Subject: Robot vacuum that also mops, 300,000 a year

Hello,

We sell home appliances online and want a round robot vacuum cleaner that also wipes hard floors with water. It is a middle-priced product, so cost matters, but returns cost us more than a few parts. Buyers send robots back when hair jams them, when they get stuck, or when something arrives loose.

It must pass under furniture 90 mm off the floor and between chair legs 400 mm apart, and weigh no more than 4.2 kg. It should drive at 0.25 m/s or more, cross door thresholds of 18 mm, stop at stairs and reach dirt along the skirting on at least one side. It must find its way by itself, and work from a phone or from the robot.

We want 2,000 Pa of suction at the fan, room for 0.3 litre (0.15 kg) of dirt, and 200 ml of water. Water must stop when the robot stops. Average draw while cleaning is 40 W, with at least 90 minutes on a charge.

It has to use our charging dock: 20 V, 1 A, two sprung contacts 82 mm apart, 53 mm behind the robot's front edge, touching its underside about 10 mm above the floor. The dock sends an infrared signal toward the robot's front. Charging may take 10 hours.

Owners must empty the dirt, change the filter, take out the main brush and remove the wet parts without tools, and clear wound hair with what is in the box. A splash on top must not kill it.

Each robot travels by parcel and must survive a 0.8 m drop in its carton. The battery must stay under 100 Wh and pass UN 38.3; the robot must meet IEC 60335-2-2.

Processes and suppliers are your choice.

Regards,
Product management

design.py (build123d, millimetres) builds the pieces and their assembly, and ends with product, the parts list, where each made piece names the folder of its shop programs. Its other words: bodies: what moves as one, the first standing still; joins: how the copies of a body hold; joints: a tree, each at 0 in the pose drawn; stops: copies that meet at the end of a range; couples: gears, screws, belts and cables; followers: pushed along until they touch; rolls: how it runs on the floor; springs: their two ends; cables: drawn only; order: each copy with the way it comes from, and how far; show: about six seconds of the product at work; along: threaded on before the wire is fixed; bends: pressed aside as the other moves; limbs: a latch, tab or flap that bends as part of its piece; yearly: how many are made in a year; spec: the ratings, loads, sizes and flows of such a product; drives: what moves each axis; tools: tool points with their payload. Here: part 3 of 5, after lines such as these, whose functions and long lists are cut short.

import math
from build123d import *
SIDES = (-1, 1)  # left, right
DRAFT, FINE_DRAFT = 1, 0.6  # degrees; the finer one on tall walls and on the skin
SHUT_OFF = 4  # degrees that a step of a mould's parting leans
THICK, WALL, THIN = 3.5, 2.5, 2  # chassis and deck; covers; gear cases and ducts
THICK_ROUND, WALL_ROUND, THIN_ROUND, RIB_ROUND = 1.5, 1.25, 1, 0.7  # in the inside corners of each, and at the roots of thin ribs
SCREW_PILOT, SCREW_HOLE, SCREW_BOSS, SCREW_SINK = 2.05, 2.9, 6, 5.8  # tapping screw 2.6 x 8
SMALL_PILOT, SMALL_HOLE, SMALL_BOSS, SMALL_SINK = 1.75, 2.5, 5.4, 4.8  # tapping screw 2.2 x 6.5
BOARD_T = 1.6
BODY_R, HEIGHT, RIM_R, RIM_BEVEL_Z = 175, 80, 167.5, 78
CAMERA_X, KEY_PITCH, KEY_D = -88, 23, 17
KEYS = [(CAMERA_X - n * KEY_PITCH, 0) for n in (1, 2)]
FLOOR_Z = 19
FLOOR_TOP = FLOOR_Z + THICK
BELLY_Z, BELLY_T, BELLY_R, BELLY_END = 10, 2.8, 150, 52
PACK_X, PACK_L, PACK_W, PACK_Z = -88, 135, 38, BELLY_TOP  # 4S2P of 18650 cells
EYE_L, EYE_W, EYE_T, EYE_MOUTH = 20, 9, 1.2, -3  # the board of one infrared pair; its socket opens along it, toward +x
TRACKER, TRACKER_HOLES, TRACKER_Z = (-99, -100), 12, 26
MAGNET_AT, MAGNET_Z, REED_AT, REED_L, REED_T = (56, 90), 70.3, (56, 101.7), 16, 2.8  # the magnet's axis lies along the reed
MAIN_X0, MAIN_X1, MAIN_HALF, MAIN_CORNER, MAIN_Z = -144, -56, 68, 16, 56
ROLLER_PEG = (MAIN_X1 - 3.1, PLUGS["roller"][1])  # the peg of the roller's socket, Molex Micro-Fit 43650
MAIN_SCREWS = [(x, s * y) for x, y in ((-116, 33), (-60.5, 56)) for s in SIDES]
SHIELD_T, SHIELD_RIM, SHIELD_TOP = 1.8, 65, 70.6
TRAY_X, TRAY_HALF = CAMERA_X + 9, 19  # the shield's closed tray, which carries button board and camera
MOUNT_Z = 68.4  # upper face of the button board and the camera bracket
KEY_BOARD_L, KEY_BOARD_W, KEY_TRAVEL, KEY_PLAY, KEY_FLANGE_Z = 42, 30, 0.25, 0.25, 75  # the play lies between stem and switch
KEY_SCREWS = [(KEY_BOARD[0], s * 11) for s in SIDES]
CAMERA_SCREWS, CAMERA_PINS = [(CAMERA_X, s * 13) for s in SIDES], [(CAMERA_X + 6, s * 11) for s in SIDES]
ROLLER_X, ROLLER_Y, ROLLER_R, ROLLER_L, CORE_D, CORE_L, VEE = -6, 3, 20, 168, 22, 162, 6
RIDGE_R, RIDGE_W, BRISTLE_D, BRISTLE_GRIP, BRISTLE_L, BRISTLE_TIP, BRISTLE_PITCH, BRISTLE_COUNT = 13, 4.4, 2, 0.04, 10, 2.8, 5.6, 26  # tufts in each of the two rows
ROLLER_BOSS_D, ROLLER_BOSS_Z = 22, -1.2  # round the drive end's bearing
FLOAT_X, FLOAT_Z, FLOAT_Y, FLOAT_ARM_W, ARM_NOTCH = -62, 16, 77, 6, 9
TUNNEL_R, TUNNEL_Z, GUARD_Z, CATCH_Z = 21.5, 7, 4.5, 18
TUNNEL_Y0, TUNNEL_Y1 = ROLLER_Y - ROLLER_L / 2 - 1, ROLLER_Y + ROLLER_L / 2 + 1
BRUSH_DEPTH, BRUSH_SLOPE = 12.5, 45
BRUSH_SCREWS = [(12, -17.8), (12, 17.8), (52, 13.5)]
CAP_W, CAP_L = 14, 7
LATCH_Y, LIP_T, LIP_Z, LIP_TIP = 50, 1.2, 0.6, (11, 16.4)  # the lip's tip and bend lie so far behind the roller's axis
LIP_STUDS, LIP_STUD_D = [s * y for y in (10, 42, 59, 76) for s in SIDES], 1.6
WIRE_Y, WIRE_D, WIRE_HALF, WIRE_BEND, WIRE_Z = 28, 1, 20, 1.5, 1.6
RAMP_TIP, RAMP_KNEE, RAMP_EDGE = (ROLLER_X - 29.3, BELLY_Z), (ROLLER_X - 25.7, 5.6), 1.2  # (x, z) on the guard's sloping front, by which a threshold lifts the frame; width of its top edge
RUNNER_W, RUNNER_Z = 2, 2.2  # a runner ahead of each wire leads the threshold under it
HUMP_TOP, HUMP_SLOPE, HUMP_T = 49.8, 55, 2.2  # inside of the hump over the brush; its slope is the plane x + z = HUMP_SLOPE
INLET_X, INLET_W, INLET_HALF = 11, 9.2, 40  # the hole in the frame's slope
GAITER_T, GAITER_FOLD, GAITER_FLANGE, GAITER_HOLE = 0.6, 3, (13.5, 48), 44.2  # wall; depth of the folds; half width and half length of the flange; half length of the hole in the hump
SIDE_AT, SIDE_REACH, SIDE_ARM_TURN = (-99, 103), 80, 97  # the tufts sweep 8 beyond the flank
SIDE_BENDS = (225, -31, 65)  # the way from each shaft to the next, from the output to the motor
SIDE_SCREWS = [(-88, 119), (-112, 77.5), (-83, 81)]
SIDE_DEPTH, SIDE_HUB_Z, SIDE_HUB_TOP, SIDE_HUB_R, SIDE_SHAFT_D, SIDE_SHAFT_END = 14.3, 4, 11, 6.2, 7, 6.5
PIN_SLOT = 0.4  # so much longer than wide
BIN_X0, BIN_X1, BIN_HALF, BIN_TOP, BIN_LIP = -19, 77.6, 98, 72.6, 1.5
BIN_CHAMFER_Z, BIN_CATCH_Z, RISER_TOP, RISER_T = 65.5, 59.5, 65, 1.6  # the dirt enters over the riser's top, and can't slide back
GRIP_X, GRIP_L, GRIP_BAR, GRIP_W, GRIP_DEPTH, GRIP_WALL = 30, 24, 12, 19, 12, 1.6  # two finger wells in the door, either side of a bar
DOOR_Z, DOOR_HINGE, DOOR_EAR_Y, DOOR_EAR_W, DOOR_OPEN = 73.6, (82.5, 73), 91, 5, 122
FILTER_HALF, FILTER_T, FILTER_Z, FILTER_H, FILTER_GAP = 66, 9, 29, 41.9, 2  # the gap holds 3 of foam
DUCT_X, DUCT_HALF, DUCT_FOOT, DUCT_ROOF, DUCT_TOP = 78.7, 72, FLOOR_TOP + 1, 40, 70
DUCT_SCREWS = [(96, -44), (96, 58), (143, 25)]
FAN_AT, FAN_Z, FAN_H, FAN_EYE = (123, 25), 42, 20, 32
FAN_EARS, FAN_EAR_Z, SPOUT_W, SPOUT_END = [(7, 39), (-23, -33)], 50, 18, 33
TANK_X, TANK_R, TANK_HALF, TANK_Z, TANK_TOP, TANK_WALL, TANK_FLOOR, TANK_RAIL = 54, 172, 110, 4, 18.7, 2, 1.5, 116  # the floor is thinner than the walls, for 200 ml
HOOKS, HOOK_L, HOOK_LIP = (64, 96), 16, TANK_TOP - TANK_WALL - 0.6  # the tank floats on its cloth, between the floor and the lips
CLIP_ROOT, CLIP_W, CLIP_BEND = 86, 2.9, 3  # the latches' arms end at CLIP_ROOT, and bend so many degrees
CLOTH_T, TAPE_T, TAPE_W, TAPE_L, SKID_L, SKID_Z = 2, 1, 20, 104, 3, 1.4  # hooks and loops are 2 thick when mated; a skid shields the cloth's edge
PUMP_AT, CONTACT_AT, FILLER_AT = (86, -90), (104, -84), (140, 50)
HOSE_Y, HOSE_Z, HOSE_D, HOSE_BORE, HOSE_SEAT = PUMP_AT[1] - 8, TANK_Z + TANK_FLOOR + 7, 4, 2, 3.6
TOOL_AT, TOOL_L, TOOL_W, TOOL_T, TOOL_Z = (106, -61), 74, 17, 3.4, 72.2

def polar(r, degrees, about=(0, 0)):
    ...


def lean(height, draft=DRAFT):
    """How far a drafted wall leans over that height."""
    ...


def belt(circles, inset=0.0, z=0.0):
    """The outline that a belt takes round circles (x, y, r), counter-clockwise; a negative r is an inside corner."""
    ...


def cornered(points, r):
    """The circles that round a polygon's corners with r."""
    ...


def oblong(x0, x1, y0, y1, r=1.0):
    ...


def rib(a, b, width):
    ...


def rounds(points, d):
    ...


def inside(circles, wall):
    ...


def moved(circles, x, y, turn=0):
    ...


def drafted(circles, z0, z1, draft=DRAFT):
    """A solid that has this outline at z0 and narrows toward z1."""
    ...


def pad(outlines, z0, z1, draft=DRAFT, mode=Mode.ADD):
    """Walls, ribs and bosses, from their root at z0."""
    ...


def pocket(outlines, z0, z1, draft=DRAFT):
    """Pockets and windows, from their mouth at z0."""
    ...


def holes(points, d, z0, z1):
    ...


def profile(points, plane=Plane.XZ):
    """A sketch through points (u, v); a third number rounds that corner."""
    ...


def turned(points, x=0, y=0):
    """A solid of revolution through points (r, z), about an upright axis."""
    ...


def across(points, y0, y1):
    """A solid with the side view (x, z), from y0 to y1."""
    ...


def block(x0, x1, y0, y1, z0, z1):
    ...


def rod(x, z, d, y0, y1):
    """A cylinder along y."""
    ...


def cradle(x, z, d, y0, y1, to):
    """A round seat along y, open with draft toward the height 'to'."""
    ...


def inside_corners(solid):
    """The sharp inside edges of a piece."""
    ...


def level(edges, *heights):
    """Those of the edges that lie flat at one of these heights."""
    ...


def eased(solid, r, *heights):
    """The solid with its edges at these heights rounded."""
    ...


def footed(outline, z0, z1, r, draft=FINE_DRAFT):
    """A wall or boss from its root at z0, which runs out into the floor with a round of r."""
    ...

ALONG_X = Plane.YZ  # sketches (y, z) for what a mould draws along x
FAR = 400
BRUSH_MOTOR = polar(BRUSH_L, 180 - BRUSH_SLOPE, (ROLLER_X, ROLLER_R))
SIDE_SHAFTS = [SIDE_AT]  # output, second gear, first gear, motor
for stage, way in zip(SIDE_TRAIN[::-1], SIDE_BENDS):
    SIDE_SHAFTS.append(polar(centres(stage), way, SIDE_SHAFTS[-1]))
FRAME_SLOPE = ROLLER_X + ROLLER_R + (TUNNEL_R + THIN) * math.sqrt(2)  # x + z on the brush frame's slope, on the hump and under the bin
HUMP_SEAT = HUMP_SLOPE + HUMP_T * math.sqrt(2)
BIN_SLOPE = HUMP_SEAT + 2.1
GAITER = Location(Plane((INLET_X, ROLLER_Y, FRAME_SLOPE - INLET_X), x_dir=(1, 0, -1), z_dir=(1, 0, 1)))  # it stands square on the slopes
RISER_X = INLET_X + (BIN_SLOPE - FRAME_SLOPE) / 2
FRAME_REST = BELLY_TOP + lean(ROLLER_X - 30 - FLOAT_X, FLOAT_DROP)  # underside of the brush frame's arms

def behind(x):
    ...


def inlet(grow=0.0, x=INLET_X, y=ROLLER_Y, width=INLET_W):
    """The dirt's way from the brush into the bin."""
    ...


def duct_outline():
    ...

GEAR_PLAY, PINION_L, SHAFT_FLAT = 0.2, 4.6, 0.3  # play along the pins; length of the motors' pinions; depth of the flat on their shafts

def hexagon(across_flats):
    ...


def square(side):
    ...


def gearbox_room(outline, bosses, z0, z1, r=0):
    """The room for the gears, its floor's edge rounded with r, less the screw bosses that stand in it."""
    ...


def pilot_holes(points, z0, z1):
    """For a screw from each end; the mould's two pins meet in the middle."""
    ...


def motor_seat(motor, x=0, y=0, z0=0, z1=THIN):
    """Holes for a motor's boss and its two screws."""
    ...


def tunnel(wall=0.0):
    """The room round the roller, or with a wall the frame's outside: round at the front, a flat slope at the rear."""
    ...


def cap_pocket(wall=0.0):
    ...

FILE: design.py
def frame_screws():
    """Where the gearbox is screwed to the frame's end plate, (x, z)."""
    return [polar(math.hypot(u, v), math.degrees(math.atan2(v, u)) - BRUSH_SLOPE, BRUSH_MOTOR) for u, v in BRUSH_SCREWS[:2]]


def make_brush_frame():
    (low_x, low_z), (high_x, high_z) = frame_screws()
    front, plate = ROLLER_X - TUNNEL_R, (TUNNEL_Y0 - THIN, TUNNEL_Y0 + 0.1)
    with BuildPart() as frame:
        add([tunnel(THIN), cap_pocket(1.8)])
        fillet(inside_corners(frame.part), THIN_ROUND)
        high_ear = [(high_x - 3.2, high_z + 3, 2.8), (high_x + 3, high_z + 3, 2.8), (high_x + 7, 2 * ROLLER_R), (high_x - 3.6, 2 * ROLLER_R)]
        low_ear = [(low_x - 3.2, low_z + 3, 2.8), (front, low_z + 3), (front, FRAME_REST), (low_x - 3.5, FRAME_REST)]
        for ear, z in ((high_ear, high_z), (low_ear, low_z)):  # they carry the gearbox
            add(across(ear, plate[0], 0) & drafted(oblong(-FAR, FAR, -FAR, plate[1] + lean(z, FINE_DRAFT)), 0, HEIGHT, FINE_DRAFT))
        for s in SIDES:  # the arms on which it floats; off the floor they lie on the bottom cover
            arm = [(FLOAT_X - 2.9, FLOAT_Z + 2.7, 2.4), (front, FLOAT_Z + 2.7), (front, FRAME_REST), (front - 12, FRAME_REST), (FLOAT_X - 2.9, FLOAT_Z - 2.9, 2.4)]
            add([across(arm, -FAR, FAR) & drafted(oblong(-FAR, 0, s * FLOAT_Y - FLOAT_ARM_W / 2, s * FLOAT_Y + FLOAT_ARM_W / 2), FLOAT_Z - 1, z) for z in (0, HEIGHT)])
            groove = drafted(oblong(FLOAT_X + 5, front - 2.5, s * FLOAT_Y - 1.2, s * FLOAT_Y + 1.2), FLOAT_Z + 2.7, FRAME_REST + 2.4)
            add(eased(groove, RIB_ROUND, FRAME_REST + 2.4), mode=Mode.SUBTRACT)
        catches = [oblong(ROLLER_X - TUNNEL_R - THIN - 1.1, ROLLER_X + TUNNEL_R + THIN + 1.1, ROLLER_Y + s * LATCH_Y - 6, ROLLER_Y + s * LATCH_Y + 6, 0.4) for s in SIDES]
        pad(catches, TUNNEL_Z, CATCH_Z, FINE_DRAFT)  # the guard's latches hook over these
        add([tunnel(), cap_pocket(), cradle(ROLLER_X, ROLLER_R, ROLLER_BOSS_D + 0.4, plate[0] - 1, plate[1] + 1, TUNNEL_Z)], mode=Mode.SUBTRACT)
        pocket([inlet()], ROLLER_R + 8, HEIGHT, 0)
        add([rod(x, z, SMALL_HOLE, plate[0], plate[1] + 0.2) for x, z in frame_screws()] + [rod(FLOAT_X, FLOAT_Z, 2.98, -FAR, FAR)], mode=Mode.SUBTRACT)
    return frame.part


def guard_latches():
    """Each latch as (way along x, y)."""
    return [(t, ROLLER_Y + s * LATCH_Y) for t in SIDES for s in SIDES]


LATCH_R = TUNNEL_R + THIN + 1.25  # from the roller's axis to the latches' inner faces


def hook_sides(y):
    """The guard's latches taper toward their barbs, and so do the windows under them."""
    return drafted(oblong(-60, 60, y - 4.4, y + 4.4, 2), GUARD_Z - 1, CATCH_Z + 4, SHUT_OFF)


def barb_windows():
    """The guard is open under each barb, so that the mould needs no slide. The barbs' undersides slope, and let go to a firm pull."""
    foot, tip = GUARD_Z - 1, CATCH_Z + 0.85
    window = [(LATCH_R + 0.15, foot), (LATCH_R, CATCH_Z - 0.15), (LATCH_R - 1, tip), (LATCH_R - 1 - lean(tip - foot, SHUT_OFF), foot)]
    return [across([(ROLLER_X + t * r, z) for r, z in window], -FAR, FAR) & hook_sides(y) for t, y in guard_latches()]


def make_brush_guard():
    mouth, y0, y1 = 16.6, TUNNEL_Y0 - THIN, TUNNEL_Y1 + CAP_L + 3.2
    with BuildPart() as guard:
        edge = LATCH_R + 2
        (tip_x, tip_z), leg = RAMP_TIP, ROLLER_X - WIRE_HALF - WIRE_D / 2 - 0.1
        ramp = [(ROLLER_X - LATCH_R - 0.2, TUNNEL_Z), (tip_x + RAMP_EDGE, tip_z + 0.8), (tip_x, tip_z + 0.8), RAMP_TIP, RAMP_KNEE]
        add(across([*ramp, (ROLLER_X - edge + 4, GUARD_Z), (ROLLER_X + edge - 4, GUARD_Z), (ROLLER_X + edge, TUNNEL_Z - 1), (ROLLER_X + edge, TUNNEL_Z)], y0, y1))
        for y in (ROLLER_Y + s * WIRE_Y for s in SIDES):
            add(across([RAMP_KNEE, (leg - 0.4, RUNNER_Z), (leg, RUNNER_Z), (leg, RAMP_KNEE[1])], y - RUNNER_W / 2, y + RUNNER_W / 2))
        pad([oblong(ROLLER_X - TUNNEL_R - 0.1, ROLLER_X + TUNNEL_R, TUNNEL_Y0 + 0.25, TUNNEL_Y1 - 0.25, 0.5)], TUNNEL_Z, TUNNEL_Z + 1.5, 10)  # enters the frame
        pocket([oblong(ROLLER_X - mouth - 1.6, ROLLER_X + mouth + 1.6, TUNNEL_Y0 + 1.6, TUNNEL_Y1 - 1.6, 3.2)], TUNNEL_Z + 1.5, GUARD_Z, 20)
        pad([oblong(ROLLER_X - CAP_W / 2 + 0.5, ROLLER_X + CAP_W / 2 - 0.5, TUNNEL_Y1 + 3.5, TUNNEL_Y1 + 5.7, 0.5)], TUNNEL_Z, ROLLER_R - CAP_W / 2 - 0.05)  # holds the roller's cap up
        for t, y in guard_latches():
            hook = [(LATCH_R - 0.85, TUNNEL_Z - 0.5), (LATCH_R + 1.6, TUNNEL_Z - 0.5), (LATCH_R + 1.2, CATCH_Z + 3.1), (LATCH_R + 0.2, CATCH_Z + 3.1), (LATCH_R - 0.85, CATCH_Z + 1.1)]
            add(across([(ROLLER_X + t * r, z) for r, z in hook], -FAR, FAR) & hook_sides(y))
        add(barb_windows(), mode=Mode.SUBTRACT)
        holes([(ROLLER_X + t * WIRE_HALF, ROLLER_Y + s * WIRE_Y) for t in SIDES for s in SIDES], WIRE_D + 0.1, GUARD_Z - 1, TUNNEL_Z + 1.5)
        holes([(ROLLER_X + WIRE_HALF, ROLLER_Y + y) for y in LIP_STUDS], LIP_STUD_D, GUARD_Z - 1, TUNNEL_Z + 1.5)
    return guard.part


def make_guard_wire():
    """A staple across the guard's mouth keeps cords and rugs out; the roller has a gap for it."""
    with BuildPart() as wire:
        with BuildLine(Plane.XZ) as path:
            FilletPolyline((-WIRE_HALF, TUNNEL_Z + 1), (-WIRE_HALF, WIRE_Z), (WIRE_HALF, WIRE_Z), (WIRE_HALF, TUNNEL_Z + 1), radius=WIRE_BEND)
        with BuildSketch(Plane.XY.offset(TUNNEL_Z + 1)), Locations((-WIRE_HALF, 0)):
            Circle(WIRE_D / 2)
        sweep(path=path.line)
    return wire.part


def make_guard_lip():
    """A rubber blade behind the mouth reaches down to the floor and scoops the dirt up; it is notched for the wires, and its barbed studs are pulled through the guard."""
    (tip, bend), r, top = LIP_TIP, LIP_STUD_D / 2, TUNNEL_Z + 1.5
    with BuildPart() as lip:
        add(across([(tip, LIP_Z + 0.9), (bend, GUARD_Z), (bend + 6.4, GUARD_Z), (bend + 6.4, GUARD_Z - LIP_T), (bend + 0.3, GUARD_Z - LIP_T), (tip + 0.6, LIP_Z)], 4 - ROLLER_L / 2, ROLLER_L / 2 - 4))
        pocket([rib((0, s * WIRE_Y), (bend - 1.2, s * WIRE_Y), 2) for s in SIDES], 0, GUARD_Z, 0)
        holes([(WIRE_HALF, s * WIRE_Y) for s in SIDES], 2, 0, GUARD_Z)
        add([turned([(0, GUARD_Z - 0.2), (r, GUARD_Z - 0.2), (r, top), (r + 0.4, top), (r + 0.4, top + 0.4), (r - 0.2, top + 1.6), (0, top + 1.6)], WIRE_HALF, y) for y in LIP_STUDS])
    return lip.part


def vee(width, half, way, draft=0):
    """A blade that stands toward way along x and runs in a V along the roller; the roller's own axis is z."""
    def section(x):
        line = [(way * VEE, -half), (-way * VEE, 0), (way * VEE, half)]
        side, end = width / 2 - lean(x, draft), 1 - lean(x, draft) / half
        points = [(y - side, end * z) for y, z in line] + [(y + side, end * z) for y, z in line[::-1]]
        return Wire.make_polygon([(x, y, z) for y, z in points])
    return Solid.make_loft([section(0), section(way * 2 * ROLLER_R)], ruled=True) if draft else Solid.extrude(Face(section(0)), Vector(way * 2 * ROLLER_R, 0, 0))


def roller_sweep(inner):
    """What the roller sweeps, from that radius out; it is lower where the guard's wires pass."""
    gaps = [(r, s * WIRE_Y + dz) for s in SIDES for r, dz in ((ROLLER_R, -1.6), (ROLLER_R - 2.8, -1.2), (ROLLER_R - 2.8, 1.2), (ROLLER_R, 1.6))]
    return turned([(inner, -CORE_L / 2), (ROLLER_R, -CORE_L / 2), *gaps, (ROLLER_R, CORE_L / 2), (inner, CORE_L / 2)])


RIDGE_HALF = CORE_L / 2 - 8


def ridge(way):
    """A V-shaped rib on the core, which gives the tufts' holes their depth."""
    return vee(RIDGE_W + 2 * lean(RIDGE_R), RIDGE_HALF, way, DRAFT) & turned([(CORE_D / 2 - 1, -CORE_L / 2), (RIDGE_R, -CORE_L / 2), (RIDGE_R, CORE_L / 2), (CORE_D / 2 - 1, CORE_L / 2)])


def bristle_places():
    """The floor of each tuft's hole, row by row; z runs out along the tuft."""
    along = [BRISTLE_PITCH * (n - (BRISTLE_COUNT - 1) / 2) for n in range(BRISTLE_COUNT)]
    row = [(VEE * (2 * abs(z) / RIDGE_HALF - 1), z) for z in along]
    return [Rot(0, 0, a) * Pos(math.sqrt(ROLLER_R ** 2 - (abs(y) + BRISTLE_TIP / 2) ** 2) - BRISTLE_L, y, z) * Rot(0, 90, 0) for a in (0, 180) for y, z in row]


def make_roller_core():
    half, r = CORE_L / 2, CORE_D / 2
    with BuildPart() as core:
        revolve(profile([(0, -1), (r - 3.2, -1, WALL_ROUND), (r - 2.4, 8 - half), (r - 2.4, -half), (r, -half), (r, half), (r - 2.4, half), (r - 2.4, half - 8), (r - 3.2, 1, WALL_ROUND), (0, 1)]), Axis.Z)
        add([ridge(way) for way in SIDES])
        add([place * Solid.make_cylinder(BRISTLE_D / 2, BRISTLE_L) for place in bristle_places()], mode=Mode.SUBTRACT)
        add([block(-r, r, -1.5, 1.5, s * half, s * (half - 2.8)) for s in SIDES], mode=Mode.SUBTRACT)  # keyways for the plugs
    return core.part


def make_bristle_tuft():
    r = (BRISTLE_D + BRISTLE_GRIP) / 2
    with BuildPart() as tuft:
        revolve(profile([(0, 0), (r - 0.3, 0), (r, 0.3), (r, 4), (BRISTLE_TIP / 2, BRISTLE_L), (0, BRISTLE_L)]), Axis.Z)
    return tuft.part


def make_roller_fins():
    """Two rubber blades between the bristle rows, tied by a ring at each end and moulded over the core."""
    r, half = CORE_D / 2, CORE_L / 2
    with BuildPart() as fins:
        add([Rot(0, 0, 90) * (vee(1.8, half - 4, way) & roller_sweep(r - 1)) for way in SIDES])
        for s in SIDES:
            pad(rounds([(0, 0)], CORE_D + 2.6), s * (half - 3.2), s * (half - 6), 0)
        holes([(0, 0)], CORE_D, -half, half)
    return fins.part


def make_roller_plug(driven):
    """Glued into the core. At the drive end it has the square, tapered so that the roller tilts out; at the other a bore for the pin."""
    r, flange = CORE_D / 2 - 2.42, (ROLLER_L - CORE_L) / 2
    with BuildPart() as plug:
        revolve(profile([(0, flange), (CORE_D / 2 + 0.4, flange), (CORE_D / 2 + 0.4, 0), (r, 0), (r - 0.06, -5.4), (r - 0.4, -6), (r - 1.8, -6), (r - 1.9, 0), (0, 0)]), Axis.Z)
        pad([oblong(*sorted((s * (r - 0.8), s * (CORE_D / 2 - 0.1))), -1.4, 1.4, 0.3) for s in SIDES], 0, -2.6)
        if driven:
            pad([square(7.2)], flange, flange + 2.5, 0)
            pad([square(7.2)], flange + 2.5, flange + 6.5, 10)
            pocket([[(0, 0, 1.7)]], 0, flange + 4.5)
        else:
            pad(rounds([(0, 0)], 6.6), flange, flange + 1.8)
            pad(rounds([(0, 0)], 6.6), 0, -5)
            holes([(0, 0)], 2.98, -5, flange + 1.8)
    return plug.part


def make_roller_cap():
    with BuildPart() as cap:
        pad([oblong(-CAP_W / 2, CAP_W / 2, -CAP_W / 2, CAP_W / 2, 2)], 0, CAP_L, FINE_DRAFT)
        holes([(0, 0)], 5.94, 0, 4)
        holes([(0, 0)], 4, 4, CAP_L - 1.4)
        pocket(rounds([polar(6.2, a) for a in range(45, 360, 90)], 2.6), 0, CAP_L - 1.6)
    return cap.part

def gaiter_steps():
    """Heights over the frame's slope: the hump's outer face, and the bin's underside."""
    return [(total - FRAME_SLOPE) / math.sqrt(2) for total in (HUMP_SEAT, BIN_SLOPE)]


def gaiter_folds(wall=0.0):
    """The passage through the gaiter's two folds, or with a wall their outside."""
    seat, top = gaiter_steps()
    first, pitch, land = 1.3, 3, 0.3
    crest = lambda z, way: [z - land - 0.6 * way * wall, z + land + 0.6 * way * wall]
    stations = [(0, 0), (0, first - 0.8 * wall), *[(GAITER_FOLD, z) for z in crest(first + 0.4 * pitch - 0.1, 1)], *[(0, z) for z in (first + 0.75 * pitch + 0.8 * wall - 0.3, first + pitch - 0.8 * wall + 0.2)],
                *[(GAITER_FOLD, z) for z in crest(first + 1.4 * pitch + 0.1, 1)], (0, first + 1.75 * pitch + 0.8 * wall), (0, seat + 1)]
    throat = inlet(0, 0, 0, (INLET_W - 1.6) * math.sqrt(2))
    return Solid.make_loft([belt(throat, -out - wall, z) for out, z in stations], ruled=True)


def make_inlet_duct():
    """A thin gaiter of 40 Shore A, which follows the floating frame. Its foot is buttoned into the frame's hole; its flange lies on the hump, hooks under it at both ends, and has a bead for the bin. Its own z is the air's way."""
    (seat, top), (u, v) = gaiter_steps(), GAITER_FLANGE
    throat = inlet(0, 0, 0, (INLET_W - 1.6) * math.sqrt(2))
    hook = [(-1.4, 0), (0, 0), (0, -HUMP_T), (0.8, -HUMP_T), (0.8, -HUMP_T - 0.3), (-0.2, -HUMP_T - 1), (-1.4, -HUMP_T - 1)]
    upright = lambda grow, z0, z1: GAITER.inverse() * drafted(inlet(grow), 0, HEIGHT, 0) & block(-FAR, FAR, -FAR, FAR, z0, z1)
    with BuildPart() as duct:
        add(gaiter_folds(GAITER_T))
        pad([inside(throat, -2.4)], 0, 0.6, 0)
        add([upright(0, -THIN - 0.7, 0), upright(0.5, -THIN - 0.7, -THIN) - behind(5)])
        pad([oblong(-u, u, -v, v, 4)], seat, seat + 1, 0)
        add([Solid.extrude(profile([(s * (GAITER_HOLE + y), seat + z) for y, z in hook], ALONG_X.offset(-6)).face(), Vector(9, 0, 0)) for s in SIDES])
        add(drafted(inside(throat, -3.8), seat + 1, top + 0.3, 0) - drafted(inside(throat, -2.6), seat + 1, top + 0.3, 0))
        add([gaiter_folds(), upright(-0.8, -FAR, 0)], mode=Mode.SUBTRACT)
    return duct.part


# ---- Side brush

def side_outline():
    output, second, first, motor = SIDE_SHAFTS
    return [(*output, 16.2), (*second, 13), (*first, 13), (*motor, 14)]


def make_side_case():
    floor, top = FLOOR_TOP + THIN, FLOOR_TOP + SIDE_DEPTH
    with BuildPart() as case:
        pad([side_outline(), *rounds(SIDE_SCREWS, SMALL_BOSS)], top, FLOOR_TOP, FINE_DRAFT)
        pad([rib(screw, polar(3, math.degrees(math.atan2(SIDE_SHAFTS[3][1] - screw[1], SIDE_SHAFTS[3][0] - screw[0])), screw), 3) for screw in SIDE_SCREWS], top, FLOOR_TOP, FINE_DRAFT)
        add(gearbox_room(side_outline(), SIDE_SCREWS, floor, top), mode=Mode.SUBTRACT)
        pad(rounds([SIDE_AT], SIDE_SHAFT_D + 4.6), FLOOR_TOP, SIDE_HUB_TOP + 1)  # the output's bearing
        pocket(rounds([SIDE_AT], SIDE_SHAFT_D + 0.2), floor, SIDE_HUB_TOP, FINE_DRAFT)
        pad(rounds(SIDE_SHAFTS[2:3], 4.6), floor, floor + 3.4)
        holes(SIDE_SHAFTS[1:3], 1.98, FLOOR_TOP, top)
        pilot_holes(SIDE_SCREWS, FLOOR_TOP, top)
    return case.part


def make_side_cover():
    low, floor = FLOOR_TOP + SIDE_DEPTH, FLOOR_TOP + THIN
    with BuildPart() as cover:
        pad([side_outline(), *rounds(SIDE_SCREWS, SMALL_BOSS)], low, low + THIN, 0)
        pad([rib(screw, polar(3, math.degrees(math.atan2(SIDE_SHAFTS[3][1] - screw[1], SIDE_SHAFTS[3][0] - screw[0])), screw), 3) for screw in SIDE_SCREWS], low, low + THIN, 0)
        pad(rounds(SIDE_SHAFTS[1:2], 4.4), low, floor + 6.8)
        slot = [polar(s * PIN_SLOT / 2, SIDE_BENDS[1], SIDE_SHAFTS[2]) for s in SIDES]  # one pin has a round hole, the other a slot that points at it
        pad([rib(*slot, 4.4)], low, floor + 10.2)
        pocket([*rounds(SIDE_SHAFTS[1:2], 2.05), rib(*slot, 2.05)], floor, low + 0.3, 0)
        with Locations(Location((*SIDE_SHAFTS[3], 0), (0, 0, SIDE_BENDS[2]))):
            motor_seat(SIDE_MOTOR, z0=low, z1=low + THIN)
        holes(SIDE_SCREWS, SMALL_HOLE, low, low + THIN)
    return cover.part


ARM_ROOT_Z, TUFT_START, TUFT_D, ARM_TIP = 7.6, 24, 2.4, 36
TUFT_SLOPE = math.degrees(math.asin((ARM_ROOT_Z - 1.7) / SIDE_REACH))


def tuft_places():
    """Where the three bristle bundles lie: z runs along each, out from the hub."""
    return [Rot(0, 0, a) * Pos(0, 0, ARM_ROOT_Z) * Rot(0, 90 + TUFT_SLOPE, 0) for a in range(SIDE_ARM_TURN, SIDE_ARM_TURN + 360, 120)]


def make_tuft():
    with BuildPart() as tuft:
        revolve(profile([(0, TUFT_START), (TUFT_D / 2, TUFT_START), (TUFT_D / 2, ARM_TIP + 4), (TUFT_D / 2 + 0.5, SIDE_REACH), (0, SIDE_REACH)]), Axis.Z)
    return tuft.part


def make_side_hub():
    """The brush's hard core, with the drive socket; three keys stand in the rubber between the arms."""
    with BuildPart() as hub:
        revolve(profile([(0, SIDE_SHAFT_END), (3.7, SIDE_SHAFT_END), (3.8, SIDE_HUB_Z), (SIDE_HUB_R - 0.05, SIDE_HUB_Z), (SIDE_HUB_R, ARM_ROOT_Z), (SIDE_HUB_R - 0.05, SIDE_HUB_TOP), (0, SIDE_HUB_TOP)]), Axis.Z)
        for z in (ARM_ROOT_Z - 1.2, ARM_ROOT_Z + 1.2):
            pad([rib(polar(SIDE_HUB_R - 0.5, a), polar(SIDE_HUB_R + 0.6, a), 2.4) for a in range(SIDE_ARM_TURN + 60, SIDE_ARM_TURN + 420, 120)], ARM_ROOT_Z, z)
        pocket([hexagon(5.7)], SIDE_HUB_TOP, SIDE_HUB_Z)
    return hub.part


def make_side_brush():
    """Three soft arms on a ring, moulded over the hub and the tufts."""
    with BuildPart() as brush:
        revolve(profile([(SIDE_HUB_R - 1, SIDE_HUB_Z), (8, SIDE_HUB_Z, 1.5), (9.6, ARM_ROOT_Z - 1), (9.4, SIDE_HUB_TOP), (SIDE_HUB_R - 1, SIDE_HUB_TOP)]), Axis.Z)
        add([place * turned([(0, 8.2), (2.1, 8.2), (2.1, ARM_TIP), (TUFT_D / 2, ARM_TIP), (TUFT_D / 2, TUFT_START), (0, TUFT_START)]) for place in tuft_places()])
        add(make_side_hub(), mode=Mode.SUBTRACT)
    return brush.part


def make_ring(outer, inner, thickness):
    """A washer or seal cut from sheet."""
    with BuildPart() as ring:
        pad(rounds([(0, 0)], outer), 0, thickness, 0)
        holes([(0, 0)], inner, 0, thickness)
    return ring.part


def make_felt_washer():
    return make_ring(15, SIDE_SHAFT_D, 1)


# ---- Bin

def bin_outline():
    return oblong(BIN_X0, BIN_X1, -BIN_HALF, BIN_HALF, 6)


def bin_body(wall=0.0):
    """The bin's outside, or with a wall its room. Its underside clears the roller's gearbox and lies on the inlet duct."""
    slope, step = BIN_SLOPE + wall * math.sqrt(2), HUMP_TOP + 2.5 + wall
    chamfer_line = BIN_X0 + BIN_CHAMFER_Z + wall * math.sqrt(2)
    side = [(chamfer_line - HEIGHT, HEIGHT), (chamfer_line - step, step, 3), (slope - step, step, 2 + wall), (slope - FLOOR_TOP - wall, FLOOR_TOP + wall, 4 - wall), (FAR, FLOOR_TOP + wall), (FAR, HEIGHT)]
    return drafted(inside(bin_outline(), wall), BIN_TOP, FLOOR_TOP - 1) & across(side, -FAR, FAR)


def bin_rear(z):
    """The outer face of the bin's rear wall at that height."""
    return BIN_X1 - lean(BIN_TOP - z)


def filter_front(z):
    return bin_rear(z) - WALL - FILTER_GAP - FILTER_T


def riser(wall=0.0):
    """The bore of the chute that leads the dirt up into the bin, or with a wall its outside."""
    return drafted(inlet(wall, RISER_X), BIN_SLOPE - RISER_X - INLET_W, RISER_TOP, FINE_DRAFT)


def make_bin():
    (hx, hz), rear = DOOR_HINGE, BIN_X1 - WALL
    with BuildPart() as dust_bin:
        add(bin_body())
        pad([inside(bin_outline(), -BIN_LIP)], BIN_TOP, BIN_TOP - THIN, 0)
        pad([oblong(BIN_X0 - 3, BIN_X0 + 0.5, -9, 9, 0.5)], BIN_TOP, BIN_CATCH_Z + 0.5, FINE_DRAFT)  # the door's latch hooks under this
        for s in SIDES:  # ears for the door's pins
            add(across([(rear, BIN_TOP), (hx - 2.6, BIN_TOP), (hx - 2.6, hz + 2.6, 2.5), (hx + 2.6, hz + 2.6, 2.5), (hx + 2.6, hz - 2.6, 2), (rear - 2.5, hz - 8), (rear - 2.5, BIN_TOP)], s * DOOR_EAR_Y, s * (DOOR_EAR_Y + DOOR_EAR_W)))
        add(bin_body(WALL), mode=Mode.SUBTRACT)
        fillet([edge for edge in inside_corners(dust_bin.part) if bin_body(WALL / 2).is_inside(edge @ 0.5)], WALL_ROUND)
        for s in SIDES:  # the filter slides down between these guides onto a ledge
            cheek, lip = sorted((s * (FILTER_HALF + 0.2), s * (FILTER_HALF + 2.2))), sorted((s * (FILTER_HALF - 3), s * (FILTER_HALF + 2.2)))
            front = filter_front(FILTER_Z) - 0.1
            pad([oblong(front - 1, bin_rear(FLOOR_TOP) - 0.5, *cheek, 0.7), oblong(front - 1.9, front, *lip, 0.7)], FLOOR_TOP + WALL, BIN_TOP - 3, FINE_DRAFT)
        add(footed(oblong(front + 3.8, front + 6.2, -FILTER_HALF - 1, FILTER_HALF + 1, 0.5), FLOOR_TOP + WALL, FILTER_Z, THIN_ROUND, DRAFT))
        add(riser(RISER_T) & bin_body(WALL / 2))
        add(riser(), mode=Mode.SUBTRACT)
        add(ALONG_X * drafted(oblong(5 - FILTER_HALF, FILTER_HALF - 5, FILTER_Z + 4, BIN_TOP - 7, 3), BIN_X1 + 1, bin_rear(FILTER_Z) - WALL - 0.1), mode=Mode.SUBTRACT)
        add(rod(hx, hz, 1.98, -FAR, FAR), mode=Mode.SUBTRACT)
    return dust_bin.part


DOOR_LATCH_X, LATCH_BEND = BIN_X0 - 3.3, 5


def latch_sides():
    """The door's latch tapers toward its barb, and so does the window over it."""
    return drafted(oblong(-60, 60, -6.8, 6.8, 2), HEIGHT, BIN_CATCH_Z - 4, SHUT_OFF)


def latch_window():
    """The door is open over its latch's barb, so that the mould needs no slide. Its three free sides lean, where steel shuts on steel."""
    x, barb = DOOR_LATCH_X, BIN_CATCH_Z + 0.4
    return across([(x - 0.15, HEIGHT), (x + 0.05, barb), (x + 1.4, barb), (x + 1.4 + lean(HEIGHT - barb, SHUT_OFF), HEIGHT)], -FAR, FAR) & latch_sides()


def grip_outlines():
    return [oblong(GRIP_X, GRIP_X + GRIP_L, *sorted((s * GRIP_BAR / 2, s * (GRIP_BAR / 2 + GRIP_W))), 5) for s in SIDES]


def grip_wells(wall=0.0):
    """Thumb and finger pinch the bar between these, and lift the bin out."""
    floor = DOOR_Z + THIN - GRIP_DEPTH - wall
    return [eased(drafted(inside(well, -wall), DOOR_Z + THIN, floor), THIN_ROUND, floor) for well in grip_outlines()]


def make_bin_door():
    (hx, hz), top, x = DOOR_HINGE, DOOR_Z + THIN, DOOR_LATCH_X
    with BuildPart() as door:
        pad([inside(bin_outline(), -BIN_LIP), oblong(x - 1.6, BIN_X0, -11, 11)], DOOR_Z, top, 0)
        add(drafted(inside(bin_outline(), WALL + 0.5), DOOR_Z, BIN_TOP - 1.6, 4) - drafted(inside(bin_outline(), WALL + 2), BIN_TOP - 1.6, DOOR_Z))  # a lip that enters the bin
        pad([rib((BIN_X0 + 4, y), (BIN_X1 - 4, y), 1.4) for y in (-45, 45)], DOOR_Z, BIN_TOP - 1.6)  # they keep the filter down
        f, z = filter_front(FILTER_Z + FILTER_H), FILTER_Z + FILTER_H
        add([across([(f - 6, DOOR_Z), (f, DOOR_Z), (f - 0.05, z), (f - 1.3, z - 3.4), (f - 3.5, z - 3.4)], y - 1.1, y + 1.1) for y in (-45, 45)])  # wedges that press it on its seal
        add(across([(x + 1.3, DOOR_Z), (x - 1.5, DOOR_Z), (x - 1.1, BIN_CATCH_Z - 2.6), (x - 0.2, BIN_CATCH_Z - 2.6), (x + 1.3, BIN_CATCH_Z)], -FAR, FAR) & latch_sides())  # the latch
        add([footed(inside(well, lean(THIN) - GRIP_WALL), DOOR_Z, top - GRIP_DEPTH - GRIP_WALL, THIN_ROUND, DRAFT) for well in grip_outlines()])
        add([latch_window(), *grip_wells()], mode=Mode.SUBTRACT)
        for s in SIDES:
            add(across([(BIN_X1, DOOR_Z), (hx - 2.6, DOOR_Z), (hx - 2.6, hz - 2.6, 2.5), (hx + 2.6, hz - 2.6, 2.5), (hx + 2.6, top, 2.5), (BIN_X1, top)], s * (DOOR_EAR_Y - DOOR_EAR_W), s * (DOOR_EAR_Y - 0.35)))
        add(rod(hx, hz, 2.2, -FAR, FAR), mode=Mode.SUBTRACT)
        pad([moved(oblong(-3, 3, -4.6, 4.6), *MAGNET_AT)], DOOR_Z, MAGNET_Z - 3)  # the magnet that tells the robot that the bin is in
        add(Pos(*MAGNET_AT) * Rot(0, 0, 90) * cradle(0, MAGNET_Z, 6.1, -1.56, 1.56, MAGNET_Z - 4), mode=Mode.SUBTRACT)
    return door.part


def make_gasket(outline, width, thickness):
    """A frame cut from foam sheet."""
    with BuildPart() as gasket:
        pad([outline], 0, thickness, 0)
        pocket([inside(outline, width)], 0, thickness, 0)
    return gasket.part


def make_door_seal():
    return make_gasket(inside(bin_outline(), -BIN_LIP + 0.1), 3.4, 1.5)


def make_filter_seal():
    return make_gasket(oblong(1 - FILTER_HALF, FILTER_HALF - 1, -20, 20, 6), 4, 3)


BLADE_Y, BLADE_L, BLADE_W, BLADE_T = TOOL_L / 2 - 17, 9, TOOL_W, 0.4


def make_tool_blade():
    with BuildPart() as blade:
        extrude(profile([(0, -BLADE_T / 2), (BLADE_L - 1.5, -BLADE_T / 2), (BLADE_L, 0), (BLADE_L - 1.5, BLADE_T / 2), (0, BLADE_T / 2)], Plane.YZ), BLADE_W / 2, both=True)
    return blade.part


def make_cleaning_tool():
    """A comb at one end; at the other a slot that leads hair to the blade and is too narrow for a finger."""
    half, end = TOOL_W / 2, TOOL_L / 2
    with BuildPart() as tool:
        pad([oblong(-half, half, -end, end, 3)], 0, TOOL_T)
        pocket([oblong(2.5 - half, half - 2.5, 16 - end, BLADE_Y - 4, 2)], TOOL_T, THIN)
        pocket([rib((x, -end - 1), (x, 11 - end), 1.5) for x in (-4.8, -1.6, 1.6, 4.8)], TOOL_T, 0, FINE_DRAFT)
        pocket([[(0, BLADE_Y + BLADE_L - 2, 1.2), (0, end + 2, 2.8)]], TOOL_T, 0, 0)
        add(Pos(0, BLADE_Y, TOOL_T / 2) * make_tool_blade(), mode=Mode.SUBTRACT)
    return tool.part


# ---- Air path

def duct_tower(wall=0.0):
    return inside(oblong(DUCT_X, DUCT_X + 10.6, -DUCT_HALF, DUCT_HALF, 4), wall)


def duct_body(wall=0.0):
    """The intake duct: a tall, shallow box behind the filter and a low one under the fan. With a wall: its room."""
    low, high = drafted(inside(duct_outline(), wall), DUCT_FOOT, DUCT_ROOF - wall), drafted(duct_tower(wall), DUCT_FOOT, DUCT_TOP - wall)
    return eased(low, WALL_ROUND, DUCT_ROOF - wall).fuse(eased(high, WALL_ROUND, DUCT_TOP - wall)) if wall else low.fuse(high)


def make_duct_seal():
    return make_gasket(inside(duct_outline(), -0.7), WALL + 0.8, 1.5)


def fan_screws():
    return [(FAN_AT[0] + x, FAN_AT[1] + y) for x, y in FAN_EARS]


def make_intake_duct():
    low, high = FILTER_Z + 5, BIN_TOP - 8
    with BuildPart() as duct:
        add(duct_body())
        add(footed(duct_tower(lean(DUCT_ROOF - DUCT_FOOT) + 0.05), DUCT_ROOF, DUCT_ROOF + 2, WALL_ROUND, DRAFT) & drafted(inside(duct_outline(), 0.8), DUCT_ROOF, DUCT_TOP, 0))
        add(duct_body(WALL), mode=Mode.SUBTRACT)
        pad(rounds(DUCT_SCREWS, SCREW_BOSS), DUCT_ROOF - WALL, FLOOR_TOP + WALL, FINE_DRAFT)
        pocket(rounds(DUCT_SCREWS, SCREW_PILOT + 0.05), FLOOR_TOP + WALL, DUCT_ROOF - WALL, FINE_DRAFT)
        pad(rounds(fan_screws(), SCREW_BOSS), DUCT_ROOF, FAN_EAR_Z)
        holes(fan_screws(), SCREW_PILOT, DUCT_ROOF, FAN_EAR_Z)
        holes([FAN_AT], FAN_EYE + 2, DUCT_ROOF - WALL, DUCT_ROOF)
        grille = [oblong(20 * n + 1, 20 * n + 19, z0, z1) for n in range(-3, 3) for z0, z1 in ((low, (low + high) / 2 - 1), ((low + high) / 2 + 1, high))]
        add([ALONG_X * drafted(window, DUCT_X - 1, DUCT_X + 3.6) for window in grille], mode=Mode.SUBTRACT)
    return duct.part


SPOUT_Y, OUTLET_X, OUTLET_MOUTH = -FAN_AT[1], FAN_AT[0] + SPOUT_END, (46, 26)  # the fan blows along the robot's centre line


def make_outlet_duct():
    """A soft funnel that is pushed on the fan's spout and holds the foam in front of the rear wall's slots; its own z is the air's way."""
    spout, mouth = oblong(-SPOUT_W / 2, SPOUT_W / 2, -FAN_H / 2, FAN_H / 2, 3), oblong(-OUTLET_MOUTH[0] / 2, OUTLET_MOUTH[0] / 2, -OUTLET_MOUTH[1] / 2, OUTLET_MOUTH[1] / 2, 3)
    with BuildPart() as duct:
        add(Solid.make_loft([belt(inside(spout, -1.6), 0, -2.8), belt(inside(spout, -1.6), 0, 1), belt(inside(mouth, -1.6), 0, 7), belt(inside(mouth, -1.7), 0, 14.2)], ruled=True))
        add(Solid.make_loft([belt(spout, 0.1, -2.8), belt(spout, 0.1, 0), belt(spout, 1.4, 0.1), belt(spout, 1.4, 2), belt(mouth, 1.5, 8.4), belt(mouth, 0, 8.5), belt(mouth, -0.1, 14.2)], ruled=True), mode=Mode.SUBTRACT)
    return duct.part


def make_pad(length, width, thickness, r=3):
    """Foam cut from sheet."""
    with BuildPart() as foam:
        pad([oblong(-length / 2, length / 2, -width / 2, width / 2, r)], 0, thickness, 0)
    return foam.part


def make_fan_seal():
    return make_ring(FAN_EYE + 14, FAN_EYE + 3, 3)


def make_exhaust_foam():
    return make_pad(OUTLET_MOUTH[0] + 0.6, OUTLET_MOUTH[1] + 0.6, 5)


def make_battery_pad():
    return make_pad(14, 110, 2)


# ---- Water tank and mop

def tank_outline(wall=0.0, draft=DRAFT):
    """A solid with the tank's plan: straight at the front and the sides, round at the rear."""
    top, low = TANK_TOP, TANK_Z - 6
    return drafted([(0, 0, TANK_R - wall)], top, low, draft) & drafted(oblong(TANK_X + wall, FAR, wall - TANK_HALF, TANK_HALF - wall, 4), top, low, draft)


def tank_room():
    return tank_outline(TANK_WALL) & block(0, FAR, -FAR, FAR, TANK_Z + TANK_FLOOR, FAR)


DRY_X, DRY_Y, GUTTER_X = 112, -66, TANK_X + 8  # the pump's dry room; the gutter that spreads the water over the cloth
TANK_WALLS = [((GUTTER_X, 1 - TANK_HALF), (GUTTER_X, TANK_HALF - 1)), ((GUTTER_X, DRY_Y), (DRY_X, DRY_Y)), ((DRY_X, DRY_Y), (DRY_X, 1 - TANK_HALF))]


def hose_notch(x, width):
    """Where a hose passes a wall. A tongue of the lid fills the notch, and the round seat between them squeezes the hose."""
    top = TANK_TOP - TANK_WALL
    notch = profile([(HOSE_Y - 3.8, top), (HOSE_Y - 3.2, HOSE_Z), (HOSE_Y + 3.2, HOSE_Z), (HOSE_Y + 3.8, top)], ALONG_X.offset(x - width / 2))
    return Solid.extrude(notch.face(), Vector(width, 0, 0))


def hose_seat():
    return ALONG_X * drafted([(HOSE_Y, HOSE_Z, HOSE_SEAT / 2)], GUTTER_X - 2, DRY_X + 2, 0)


def make_tank_tray():
    floor, top = TANK_Z + TANK_FLOOR, TANK_TOP - TANK_WALL
    with BuildPart() as tray:
        add(tank_outline() & block(0, FAR, -FAR, FAR, TANK_Z, top))
        add(tank_room(), mode=Mode.SUBTRACT)
        baffles = [((85, y), (135, y)) for y in (-30, 30)]
        pad([rib(a, b, 1.5) for a, b in TANK_WALLS + baffles], floor, top, FINE_DRAFT)
        fillet(level(inside_corners(tray.part), floor), THIN_ROUND)
        add([hose_notch(GUTTER_X, 3), hose_notch(DRY_X, 3), hose_seat()], mode=Mode.SUBTRACT)
        add(across([(TANK_X + 0.4, TANK_Z), (TANK_X + SKID_L - 0.9, SKID_Z), (TANK_X + SKID_L - 0.1, SKID_Z), (TANK_X + SKID_L, TANK_Z)], 5 - TANK_HALF, TANK_HALF - 5))
        holes([(GUTTER_X - 2.2, y) for y in (-66, 0, 66)], 1.2, TANK_Z, floor)  # the gutter is closed, so the pump presses the water through all three
    return tray.part


def make_tank_lid():
    """Its edges are the rails; each ends in a sprung latch."""
    low, x, slot = TANK_TOP - TANK_WALL, HOOKS[0], TANK_RAIL - CLIP_W - 1.4
    tongue = (tank_room() & block(0, FAR, -FAR, FAR, low - 1, low)).cut(tank_outline(TANK_WALL + 1.3, 0), *[drafted(rib(a, b, 1.6), 0, HEIGHT, 0) for a, b in TANK_WALLS])
    with BuildPart() as lid:
        add(drafted([(0, 0, TANK_R)], low, TANK_TOP, 0) & drafted(oblong(TANK_X, FAR, -TANK_RAIL, TANK_RAIL), low, TANK_TOP, 0))
        add([tongue, hose_notch(GUTTER_X, 1.3), hose_notch(DRY_X, 1.3)])
        add(hose_seat(), mode=Mode.SUBTRACT)
        pad(rounds([(DRY_X + 12, HOSE_Y)], 3), low, HOSE_Z - 0.8)  # holds the inlet hose's mouth on the floor
        for s in SIDES:
            pocket([rib((TANK_X - 2, s * slot), (CLIP_ROOT, s * slot), 2.8)], low, TANK_TOP, 0)
            barb = [(x - 7, TANK_RAIL - 0.5), (x - 7, TANK_RAIL), (x - 1.7, TANK_RAIL + 1.1), (x - 0.2, TANK_RAIL + 1.1), (x - 0.2, TANK_RAIL - 0.5)]
            extrude(profile([(u, s * v) for u, v in barb], Plane.XY.offset(low)), TANK_WALL, dir=(0, 0, 1))
            pad([oblong(TANK_X + 0.5, x + 2, *sorted((s * (TANK_RAIL - CLIP_W - 0.8), s * (TANK_RAIL - 2.15))), 0.4)], low, low - 8, FINE_DRAFT)  # the finger presses here
            pad([oblong(HOOKS[1] + HOOK_L + 0.1, HOOKS[1] + HOOK_L + 3, *sorted((s * (TANK_RAIL - 1), s * (TANK_RAIL + 2.4))), 0.4)], low, TANK_TOP, 0)  # stops against the rear hook
        add(across([(TANK_X - 1, TANK_TOP - 1.3), (TANK_X + 4, TANK_TOP), (TANK_X - 1, TANK_TOP)], CONTACT_AT[1] - 6, CONTACT_AT[1] + 6), mode=Mode.SUBTRACT)  # lifts the spring pins as the tank slides in
        nail = (FILLER_AT[0] - 14, FILLER_AT[1])
        pad([[(*FILLER_AT, 9.5), (*nail, 5)]], low, low - 1)
        pad(rounds([FILLER_AT], 16), low, low - 2.4)
        pocket([[(*FILLER_AT, 8.2), (*nail, 3.6)]], TANK_TOP, TANK_TOP - 1.4, 0)
        holes([FILLER_AT], 12, low - 2.4, TANK_TOP)
        holes([(FILLER_AT[0], 0)], 0.8, low, TANK_TOP)  # lets air in as the water goes
        pocket([moved(inside(contact_outline(), -0.06), *CONTACT_AT)], low, TANK_TOP, 0)
    return lid.part


def make_tank_plug():
    with BuildPart() as plug:
        revolve(profile([(0, 0), (8, 0), (8, -1.3), (6.15, -1.3), (6.15, -3.9), (6.45, -4.3), (5.8, -5.6), (4.8, -5.6), (4.7, -1.6), (0, -1.6)]), Axis.Z)  # its bead lies under the lid
        pad([rib((-7, 0), (-10, 0), 5)], -1.3, 0, 0)  # a tab to pull it by
    return plug.part


def make_mop_cloth():
    with BuildPart() as cloth:
        add(drafted([(0, 0, TANK_R - 1)], 0, CLOTH_T, 0) & drafted(oblong(TANK_X + SKID_L + 0.3, FAR, 1 - TANK_HALF, TANK_HALF - 1, 6), 0, CLOTH_T, 0))
    return cloth.part


# ---- Boards and their mounts

def main_outline():
    half = [(MAIN_X0, MAIN_HALF - MAIN_CORNER), (MAIN_X0 + MAIN_CORNER, MAIN_HALF), (MAIN_X1, MAIN_HALF)]
    return half + [(x, -y) for x, y in half[::-1]]


def make_board(outline, thickness, screws=(), d=SCREW_HOLE):
    with BuildPart() as board:
        extrude(profile(outline, Plane.XY), thickness, dir=(0, 0, 1))
        if screws:
            holes(screws, d, 0, thickness)
    return board.part


def rectangle(length, width):
    return [(-length / 2, -width / 2), (length / 2, -width / 2), (length / 2, width / 2), (-length / 2, width / 2)]


def make_main_board():
    with BuildPart() as board:
        add(make_board(main_outline(), BOARD_T, MAIN_SCREWS))
        holes([ROLLER_PEG], 3, 0, BOARD_T)
    return board.part


def make_button_board():
    return make_board(rectangle(KEY_BOARD_L, KEY_BOARD_W), BOARD_T, [(0, y) for _, y in KEY_SCREWS], SMALL_HOLE)


def make_infrared_board():
    return make_board(rectangle(EYE_L, EYE_W), EYE_T)


def shield_room():
    return drafted(inside(cornered(main_outline(), 4), SHIELD_T), SHIELD_RIM, SHIELD_TOP - SHIELD_T, 3)


def shield_tray(wall=0.0):
    """Closed below and open at the front, so that what drips into it runs off ahead of the board."""
    return drafted(inside(oblong(MAIN_X0 - 10, TRAY_X, -TRAY_HALF, TRAY_HALF, 3), -wall), SHIELD_TOP, SHIELD_RIM if wall else MOUNT_Z - THIN)


def shield_gap():
    """Room in the rim for the latch of the roller's plug."""
    return drafted(oblong(MAIN_X1 - 4, MAIN_X1 + 2, ROLLER_PEG[1] - 6.5, ROLLER_PEG[1] + 6.5), SHIELD_RIM, SHIELD_RIM + 2)


def make_board_shield():
    """Keeps water and dust off the board, and carries camera and keys, so that no lead is tied to the upper shell. It stands on the board's four screws."""
    foot, floor, mounts = MAIN_Z + BOARD_T, MOUNT_Z - THIN, KEY_SCREWS + CAMERA_SCREWS
    with BuildPart() as shield:
        pad([cornered(main_outline(), 4)], SHIELD_RIM, SHIELD_TOP, 3)
        add(shield_room() - shield_tray(SHIELD_T), mode=Mode.SUBTRACT)
        add([shield_tray(), shield_gap()], mode=Mode.SUBTRACT)
        pad(rounds(MAIN_SCREWS, SCREW_SINK + 2.4), SHIELD_TOP, foot)
        pocket(rounds(MAIN_SCREWS, SCREW_SINK), SHIELD_TOP, foot + SHIELD_T)
        holes(MAIN_SCREWS, SCREW_HOLE, foot, SHIELD_TOP)
        pad(rounds(KEY_SCREWS + KEYS, SMALL_BOSS), floor, MOUNT_Z - BOARD_T)
        pad(rounds(CAMERA_PINS, 2), floor, MOUNT_Z, FINE_DRAFT)
        pad(rounds(mounts, SMALL_BOSS), SHIELD_RIM, MOUNT_Z - 7)
        holes(mounts, SMALL_PILOT + 0.1, MOUNT_Z - 7, MOUNT_Z)
        pocket([oblong(TRAY_X + SHIELD_T + 0.2, MAIN_X1 - 4, -11, 11, 2)], SHIELD_TOP, SHIELD_RIM)  # a finger reaches the camera's socket here
    return shield.part


def make_camera_bracket():
    low = MOUNT_Z - THIN
    with BuildPart() as bracket:
        pad([oblong(CAMERA_X - 8, CAMERA_X + 8.5, -16.5, 16.5, 3)], low, MOUNT_Z, 0)
        pad([oblong(CAMERA_X - 6.5, CAMERA_X + 6.5, -6.5, 6.5)], MOUNT_Z, MOUNT_Z + 1.5)
        pocket([oblong(CAMERA_X - 5.1, CAMERA_X + 5.1, -5.1, 5.1, 0.4), oblong(CAMERA_X, CAMERA_X + 8, -3.5, 3.5, 0.4)], MOUNT_Z + 1.5, MOUNT_Z)  # the module's seat and its flat cable's way
        holes(CAMERA_SCREWS, SMALL_HOLE, low, MOUNT_Z)
        holes(CAMERA_PINS, 2.1, low, MOUNT_Z)
    return bracket.part


# ---- Bought parts

# Can motors: the front face lies on z = 0, the shaft points to +z, the screws lie along y
WHEEL_MOTOR = dict(d=24.4, length=30.8, boss=6.4, shaft=2, reach=8.5, screws=8.5)  # size 370
ROLLER_MOTOR = dict(d=27.7, length=47, boss=10, shaft=2.3, reach=12, screws=8)  # size 395
SIDE_MOTOR = dict(d=32, length=19.5, boss=6.2, shaft=2, reach=8, screws=8.5)  # size 500


def make_motor_can(motor):
    r, length = motor["d"] / 2, motor["length"]
    with BuildPart() as can:
        revolve(profile([(0, -length - 1.5), (3.2, -length - 1.5), (3.2, -length), (r - 0.5, -length), (r - 0.5, 4 - length), (r, 4 - length), (r, 0, 0.9), (motor["boss"] / 2, 0), (motor["boss"] / 2, 1.7), (0, 1.7)]), Axis.Z)
        holes([(0, 0)], motor["shaft"] + 0.04, -length - 2, 2)
        holes([(0, s * motor["screws"]) for s in SIDES], 2.5, -5, 0)
        add([block(-1.2, 1.2, s * 0.68 * r - 0.2, s * 0.68 * r + 0.2, -length, -length - 2) for s in SIDES])  # terminals
    return can.part


def make_motor_shaft(motor, tail=1):
    with BuildPart() as shaft:
        pad(rounds([(0, 0)], motor["shaft"]), -motor["length"] - tail, motor["reach"], 0)
        chamfer(shaft.edges().group_by(Axis.Z)[-1], 0.2)
        add(block(motor["shaft"] / 2 - SHAFT_FLAT, 2, -2, 2, motor["reach"] - PINION_L - 0.6, motor["reach"]), mode=Mode.SUBTRACT)
    return shaft.part


def make_encoder_board():
    """On the wheel motor's terminals: two Hall sensors, two pads for the drop switch, and the module's one eight-way socket."""
    back = -WHEEL_MOTOR["length"] - 2
    with BuildPart() as board:
        pad(rounds([(0, 0)], 24), back, back - 1.2, 0)
        holes([(0, 0)], 4, back, back - 1.2)
        add([block(-1, 1, -2, 2, back, back - 4.6).moved(Location((*polar(8, a), 0), (0, 0, a))) for a in (45, -45)])
        add(block(-10.4, -7, -8.8, 8.8, back, back - 5.4))
    return board.part


def make_encoder_disc():
    back = -WHEEL_MOTOR["length"] - 3.8
    with BuildPart() as disc:
        pad(rounds([(0, 0)], 12), back, back - 2.6, 0)
        holes([(0, 0)], WHEEL_MOTOR["shaft"], back, back - 2.6)
    return disc.part


def scroll():
    """The blower's spiral, about its shaft; it widens counter-clockwise to the spout."""
    return [(0.5, 1.5, 28.5), (-2, 0.4, 30.6), (-0.8, -2.2, 31.8)]


def make_fan_housing():
    spout = ALONG_X * drafted(oblong(SPOUT_Y - SPOUT_W / 2, SPOUT_Y + SPOUT_W / 2, 0, FAN_H, 3), 0, SPOUT_END, 0)
    with BuildPart() as housing:
        pad([scroll()], 0, FAN_H, 0)
        fillet(housing.edges().filter_by(Plane.XY), 5)
        add(spout)
        pad([rib((x, y), (0.7 * x, 0.7 * y), 8) for x, y in FAN_EARS], FAN_EAR_Z - FAN_Z, FAN_EAR_Z - FAN_Z + WALL, 0)
        add([drafted(inside(scroll(), 1.6), 3.5, FAN_H - 3.5, 0), drafted([(0, 0, 25)], 1.6, FAN_H - 1.6, 0),
             ALONG_X * drafted(inside(oblong(SPOUT_Y - SPOUT_W / 2, SPOUT_Y + SPOUT_W / 2, 0, FAN_H, 3), 1.5), 0, SPOUT_END, 0)], mode=Mode.SUBTRACT)
        holes([(0, 0)], FAN_EYE, 0, 2)
        holes([(0, 0)], 6, FAN_H - 2, FAN_H)
        holes(FAN_EARS, SCREW_HOLE, 0, FAN_H)
    return housing.part


def make_fan_impeller():
    with BuildPart() as impeller:
        pad(rounds([(0, 0)], 48), 9, 10.2, 0)
        pad([rib(polar(13, a), polar(23.4, a - 40), 0.9) for a in range(0, 360, 40)], 9, 3.4, 0)
        add(turned([(14.5, 2.4), (24, 2.4), (24, 3.4), (14.5, 3.4)]))
        revolve(profile([(0, 6), (4, 6), (5, 10), (18, 10), (18, FAN_H - 2.2), (16, FAN_H - 2.2), (16, 10.8), (1.5, 10.8), (1.5, FAN_H + 5), (0, FAN_H + 5)]), Axis.Z)  # hub, magnet bell and shaft
    return impeller.part


def make_fan_motor():
    """The stator with its bearing tube and its steel plate."""
    with BuildPart() as plate:
        pad([cornered([polar(25, a) for a in (0, 120, 240)], 5)], FAN_H + 3.2, FAN_H + 4.4, 0)
        pad(rounds([polar(14.5, a) for a in (0, 120, 240)], 5), FAN_H, FAN_H + 5.8, 0)
        pad(rounds([(0, 0)], 9), FAN_H, FAN_H + 5.8, 0)
        pad(rounds([(0, 0)], 6), FAN_H - 2, FAN_H, 0)
        pad(rounds([(0, 0)], 31), 11.2, FAN_H - 1.6, 0)
        holes([(0, 0)], 3.06, 11, FAN_H + 5.2)
    return plate.part

def make_fan_driver():
    with BuildPart() as board:
        pad(rounds([(0, 0)], 42), FAN_H, FAN_H + 1.4, 0)
        holes([polar(14.5, a) for a in (0, 120, 240)], 5, FAN_H, FAN_H + 2)
        holes([(0, 0)], 9, FAN_H, FAN_H + 2)
        add(block(13, 18.5, -5, 5, FAN_H + 1.4, FAN_H + 6).moved(Rot(0, 0, 60)))  # socket
    return board.part


def make_battery():
    """Eight 18650 cells, two by two by two, and their protection board in a shrink sleeve."""
    r = 9.5
    with BuildPart() as pack:
        extrude(Plane.XZ * Face(belt(oblong(-PACK_W / 2, PACK_W / 2, 0, PACK_W, r))), PACK_L / 2, both=True)
        chamfer(pack.edges().filter_by(Plane.XZ), 1)
    return pack.part


def make_filter():
    """Pleated paper in a frame; its own z is the air's way."""
    pleats = [(2 - FILTER_HALF + 4 * k, 1.2 if k % 2 else FILTER_T - 1.6) for k in range(FILTER_HALF // 2)]
    with BuildPart() as cartridge:
        pad([oblong(-FILTER_HALF, FILTER_HALF, 0, FILTER_H)], 0, FILTER_T, 0)
        pocket([oblong(4.5 - FILTER_HALF, FILTER_HALF - 4.5, 4.5, FILTER_H - 4.5, 2)], 0, FILTER_T, 0)
        add(across(pleats + [(x, z + 0.9) for x, z in pleats[::-1]], 2, FILTER_H - 2))
    return cartridge.part


def make_camera():
    with BuildPart() as camera:
        add(block(-5, 5, -5, 5, 0, 3.6))
        revolve(profile([(0, 3.6), (3.5, 3.6), (3.5, 7.6), (2.9, 8), (2.4, 8), (2.2, 7.6), (1.2, 8.1), (0, 8.3)]), Axis.Z)
    return camera.part


def make_tracker():
    """An optical flow sensor on its board, with the lens tube that looks at the floor."""
    with BuildPart() as tracker:
        pad([oblong(-TRACKER_HOLES - 3.5, TRACKER_HOLES + 3.5, -8, 8, 2)], 0, BOARD_T, 0)
        add([block(-3, 3, -3, 3, BOARD_T, BOARD_T + 1.6), block(-4, 4, 4, 8, BOARD_T, BOARD_T + 4)])
        pad(rounds([(0, 0)], 12), 0, BELLY_Z + 1.5 - TRACKER_Z, 2)
        pocket(rounds([(0, 0)], 8), BELLY_Z + 1.5 - TRACKER_Z, BELLY_Z + 3.5 - TRACKER_Z, 20)
        holes([(t * TRACKER_HOLES, 0) for t in SIDES], SMALL_HOLE, 0, BOARD_T)
    return tracker.part


def make_pump():
    """A diaphragm pump on an N20 motor, lying along y, with a hose tail at each side."""
    with BuildPart() as pump:
        add(block(-6, 6, -11, 1, 0, 10.4))
        add(rod(0, 5.2, 12, 1, 17) & block(-6, 6, 0, 20, 0.2, 10.2))
        add(ALONG_X * drafted([(-8, 7, 1.2)], -10, 10, 0))
    return pump.part


def make_hose(*corners):
    """Silicone, 2 x 4, through these corners (x, z); it starts along x, and where it reaches the tank's floor it is cut on the slant."""
    with BuildPart() as hose:
        with BuildLine(Plane.XZ) as path:
            FilletPolyline(*corners, radius=10) if len(corners) > 2 else Line(*corners)
        with BuildSketch(ALONG_X.offset(corners[0][0])), Locations((0, HOSE_Z)):
            Circle(HOSE_D / 2)
            Circle(HOSE_BORE / 2, mode=Mode.SUBTRACT)
        sweep(path=path.line)
        add(block(0, FAR, -FAR, FAR, 0, TANK_Z + TANK_FLOOR + 0.6), mode=Mode.SUBTRACT)
    return hose.part


def contact_outline():
    return oblong(-2.2, 2.2, -5, 5, 0.6)


def make_spring_contacts():
    """Two sprung pins in a holder, drawn pressed in; free, they stand out 1 further."""
    with BuildPart() as contacts:
        pad([contact_outline()], 0, 5, 0)
        pad(rounds([(0, s * 2.5) for s in SIDES], 1.4), TANK_TOP - FLOOR_Z, 7.5, 0)
    return contacts.part


def make_contact_pads():
    with BuildPart() as pads:
        pad([contact_outline()], 0, -2.6, 0)
        pad(rounds([(0, s * 2.5) for s in SIDES], 1), 0, -4.4, 0)
    return pads.part


def make_reed_switch():
    with BuildPart() as reed:
        add(block(-REED_L / 2, REED_L / 2, -REED_T / 2, REED_T / 2, -REED_T / 2, REED_T / 2))
    return reed.part
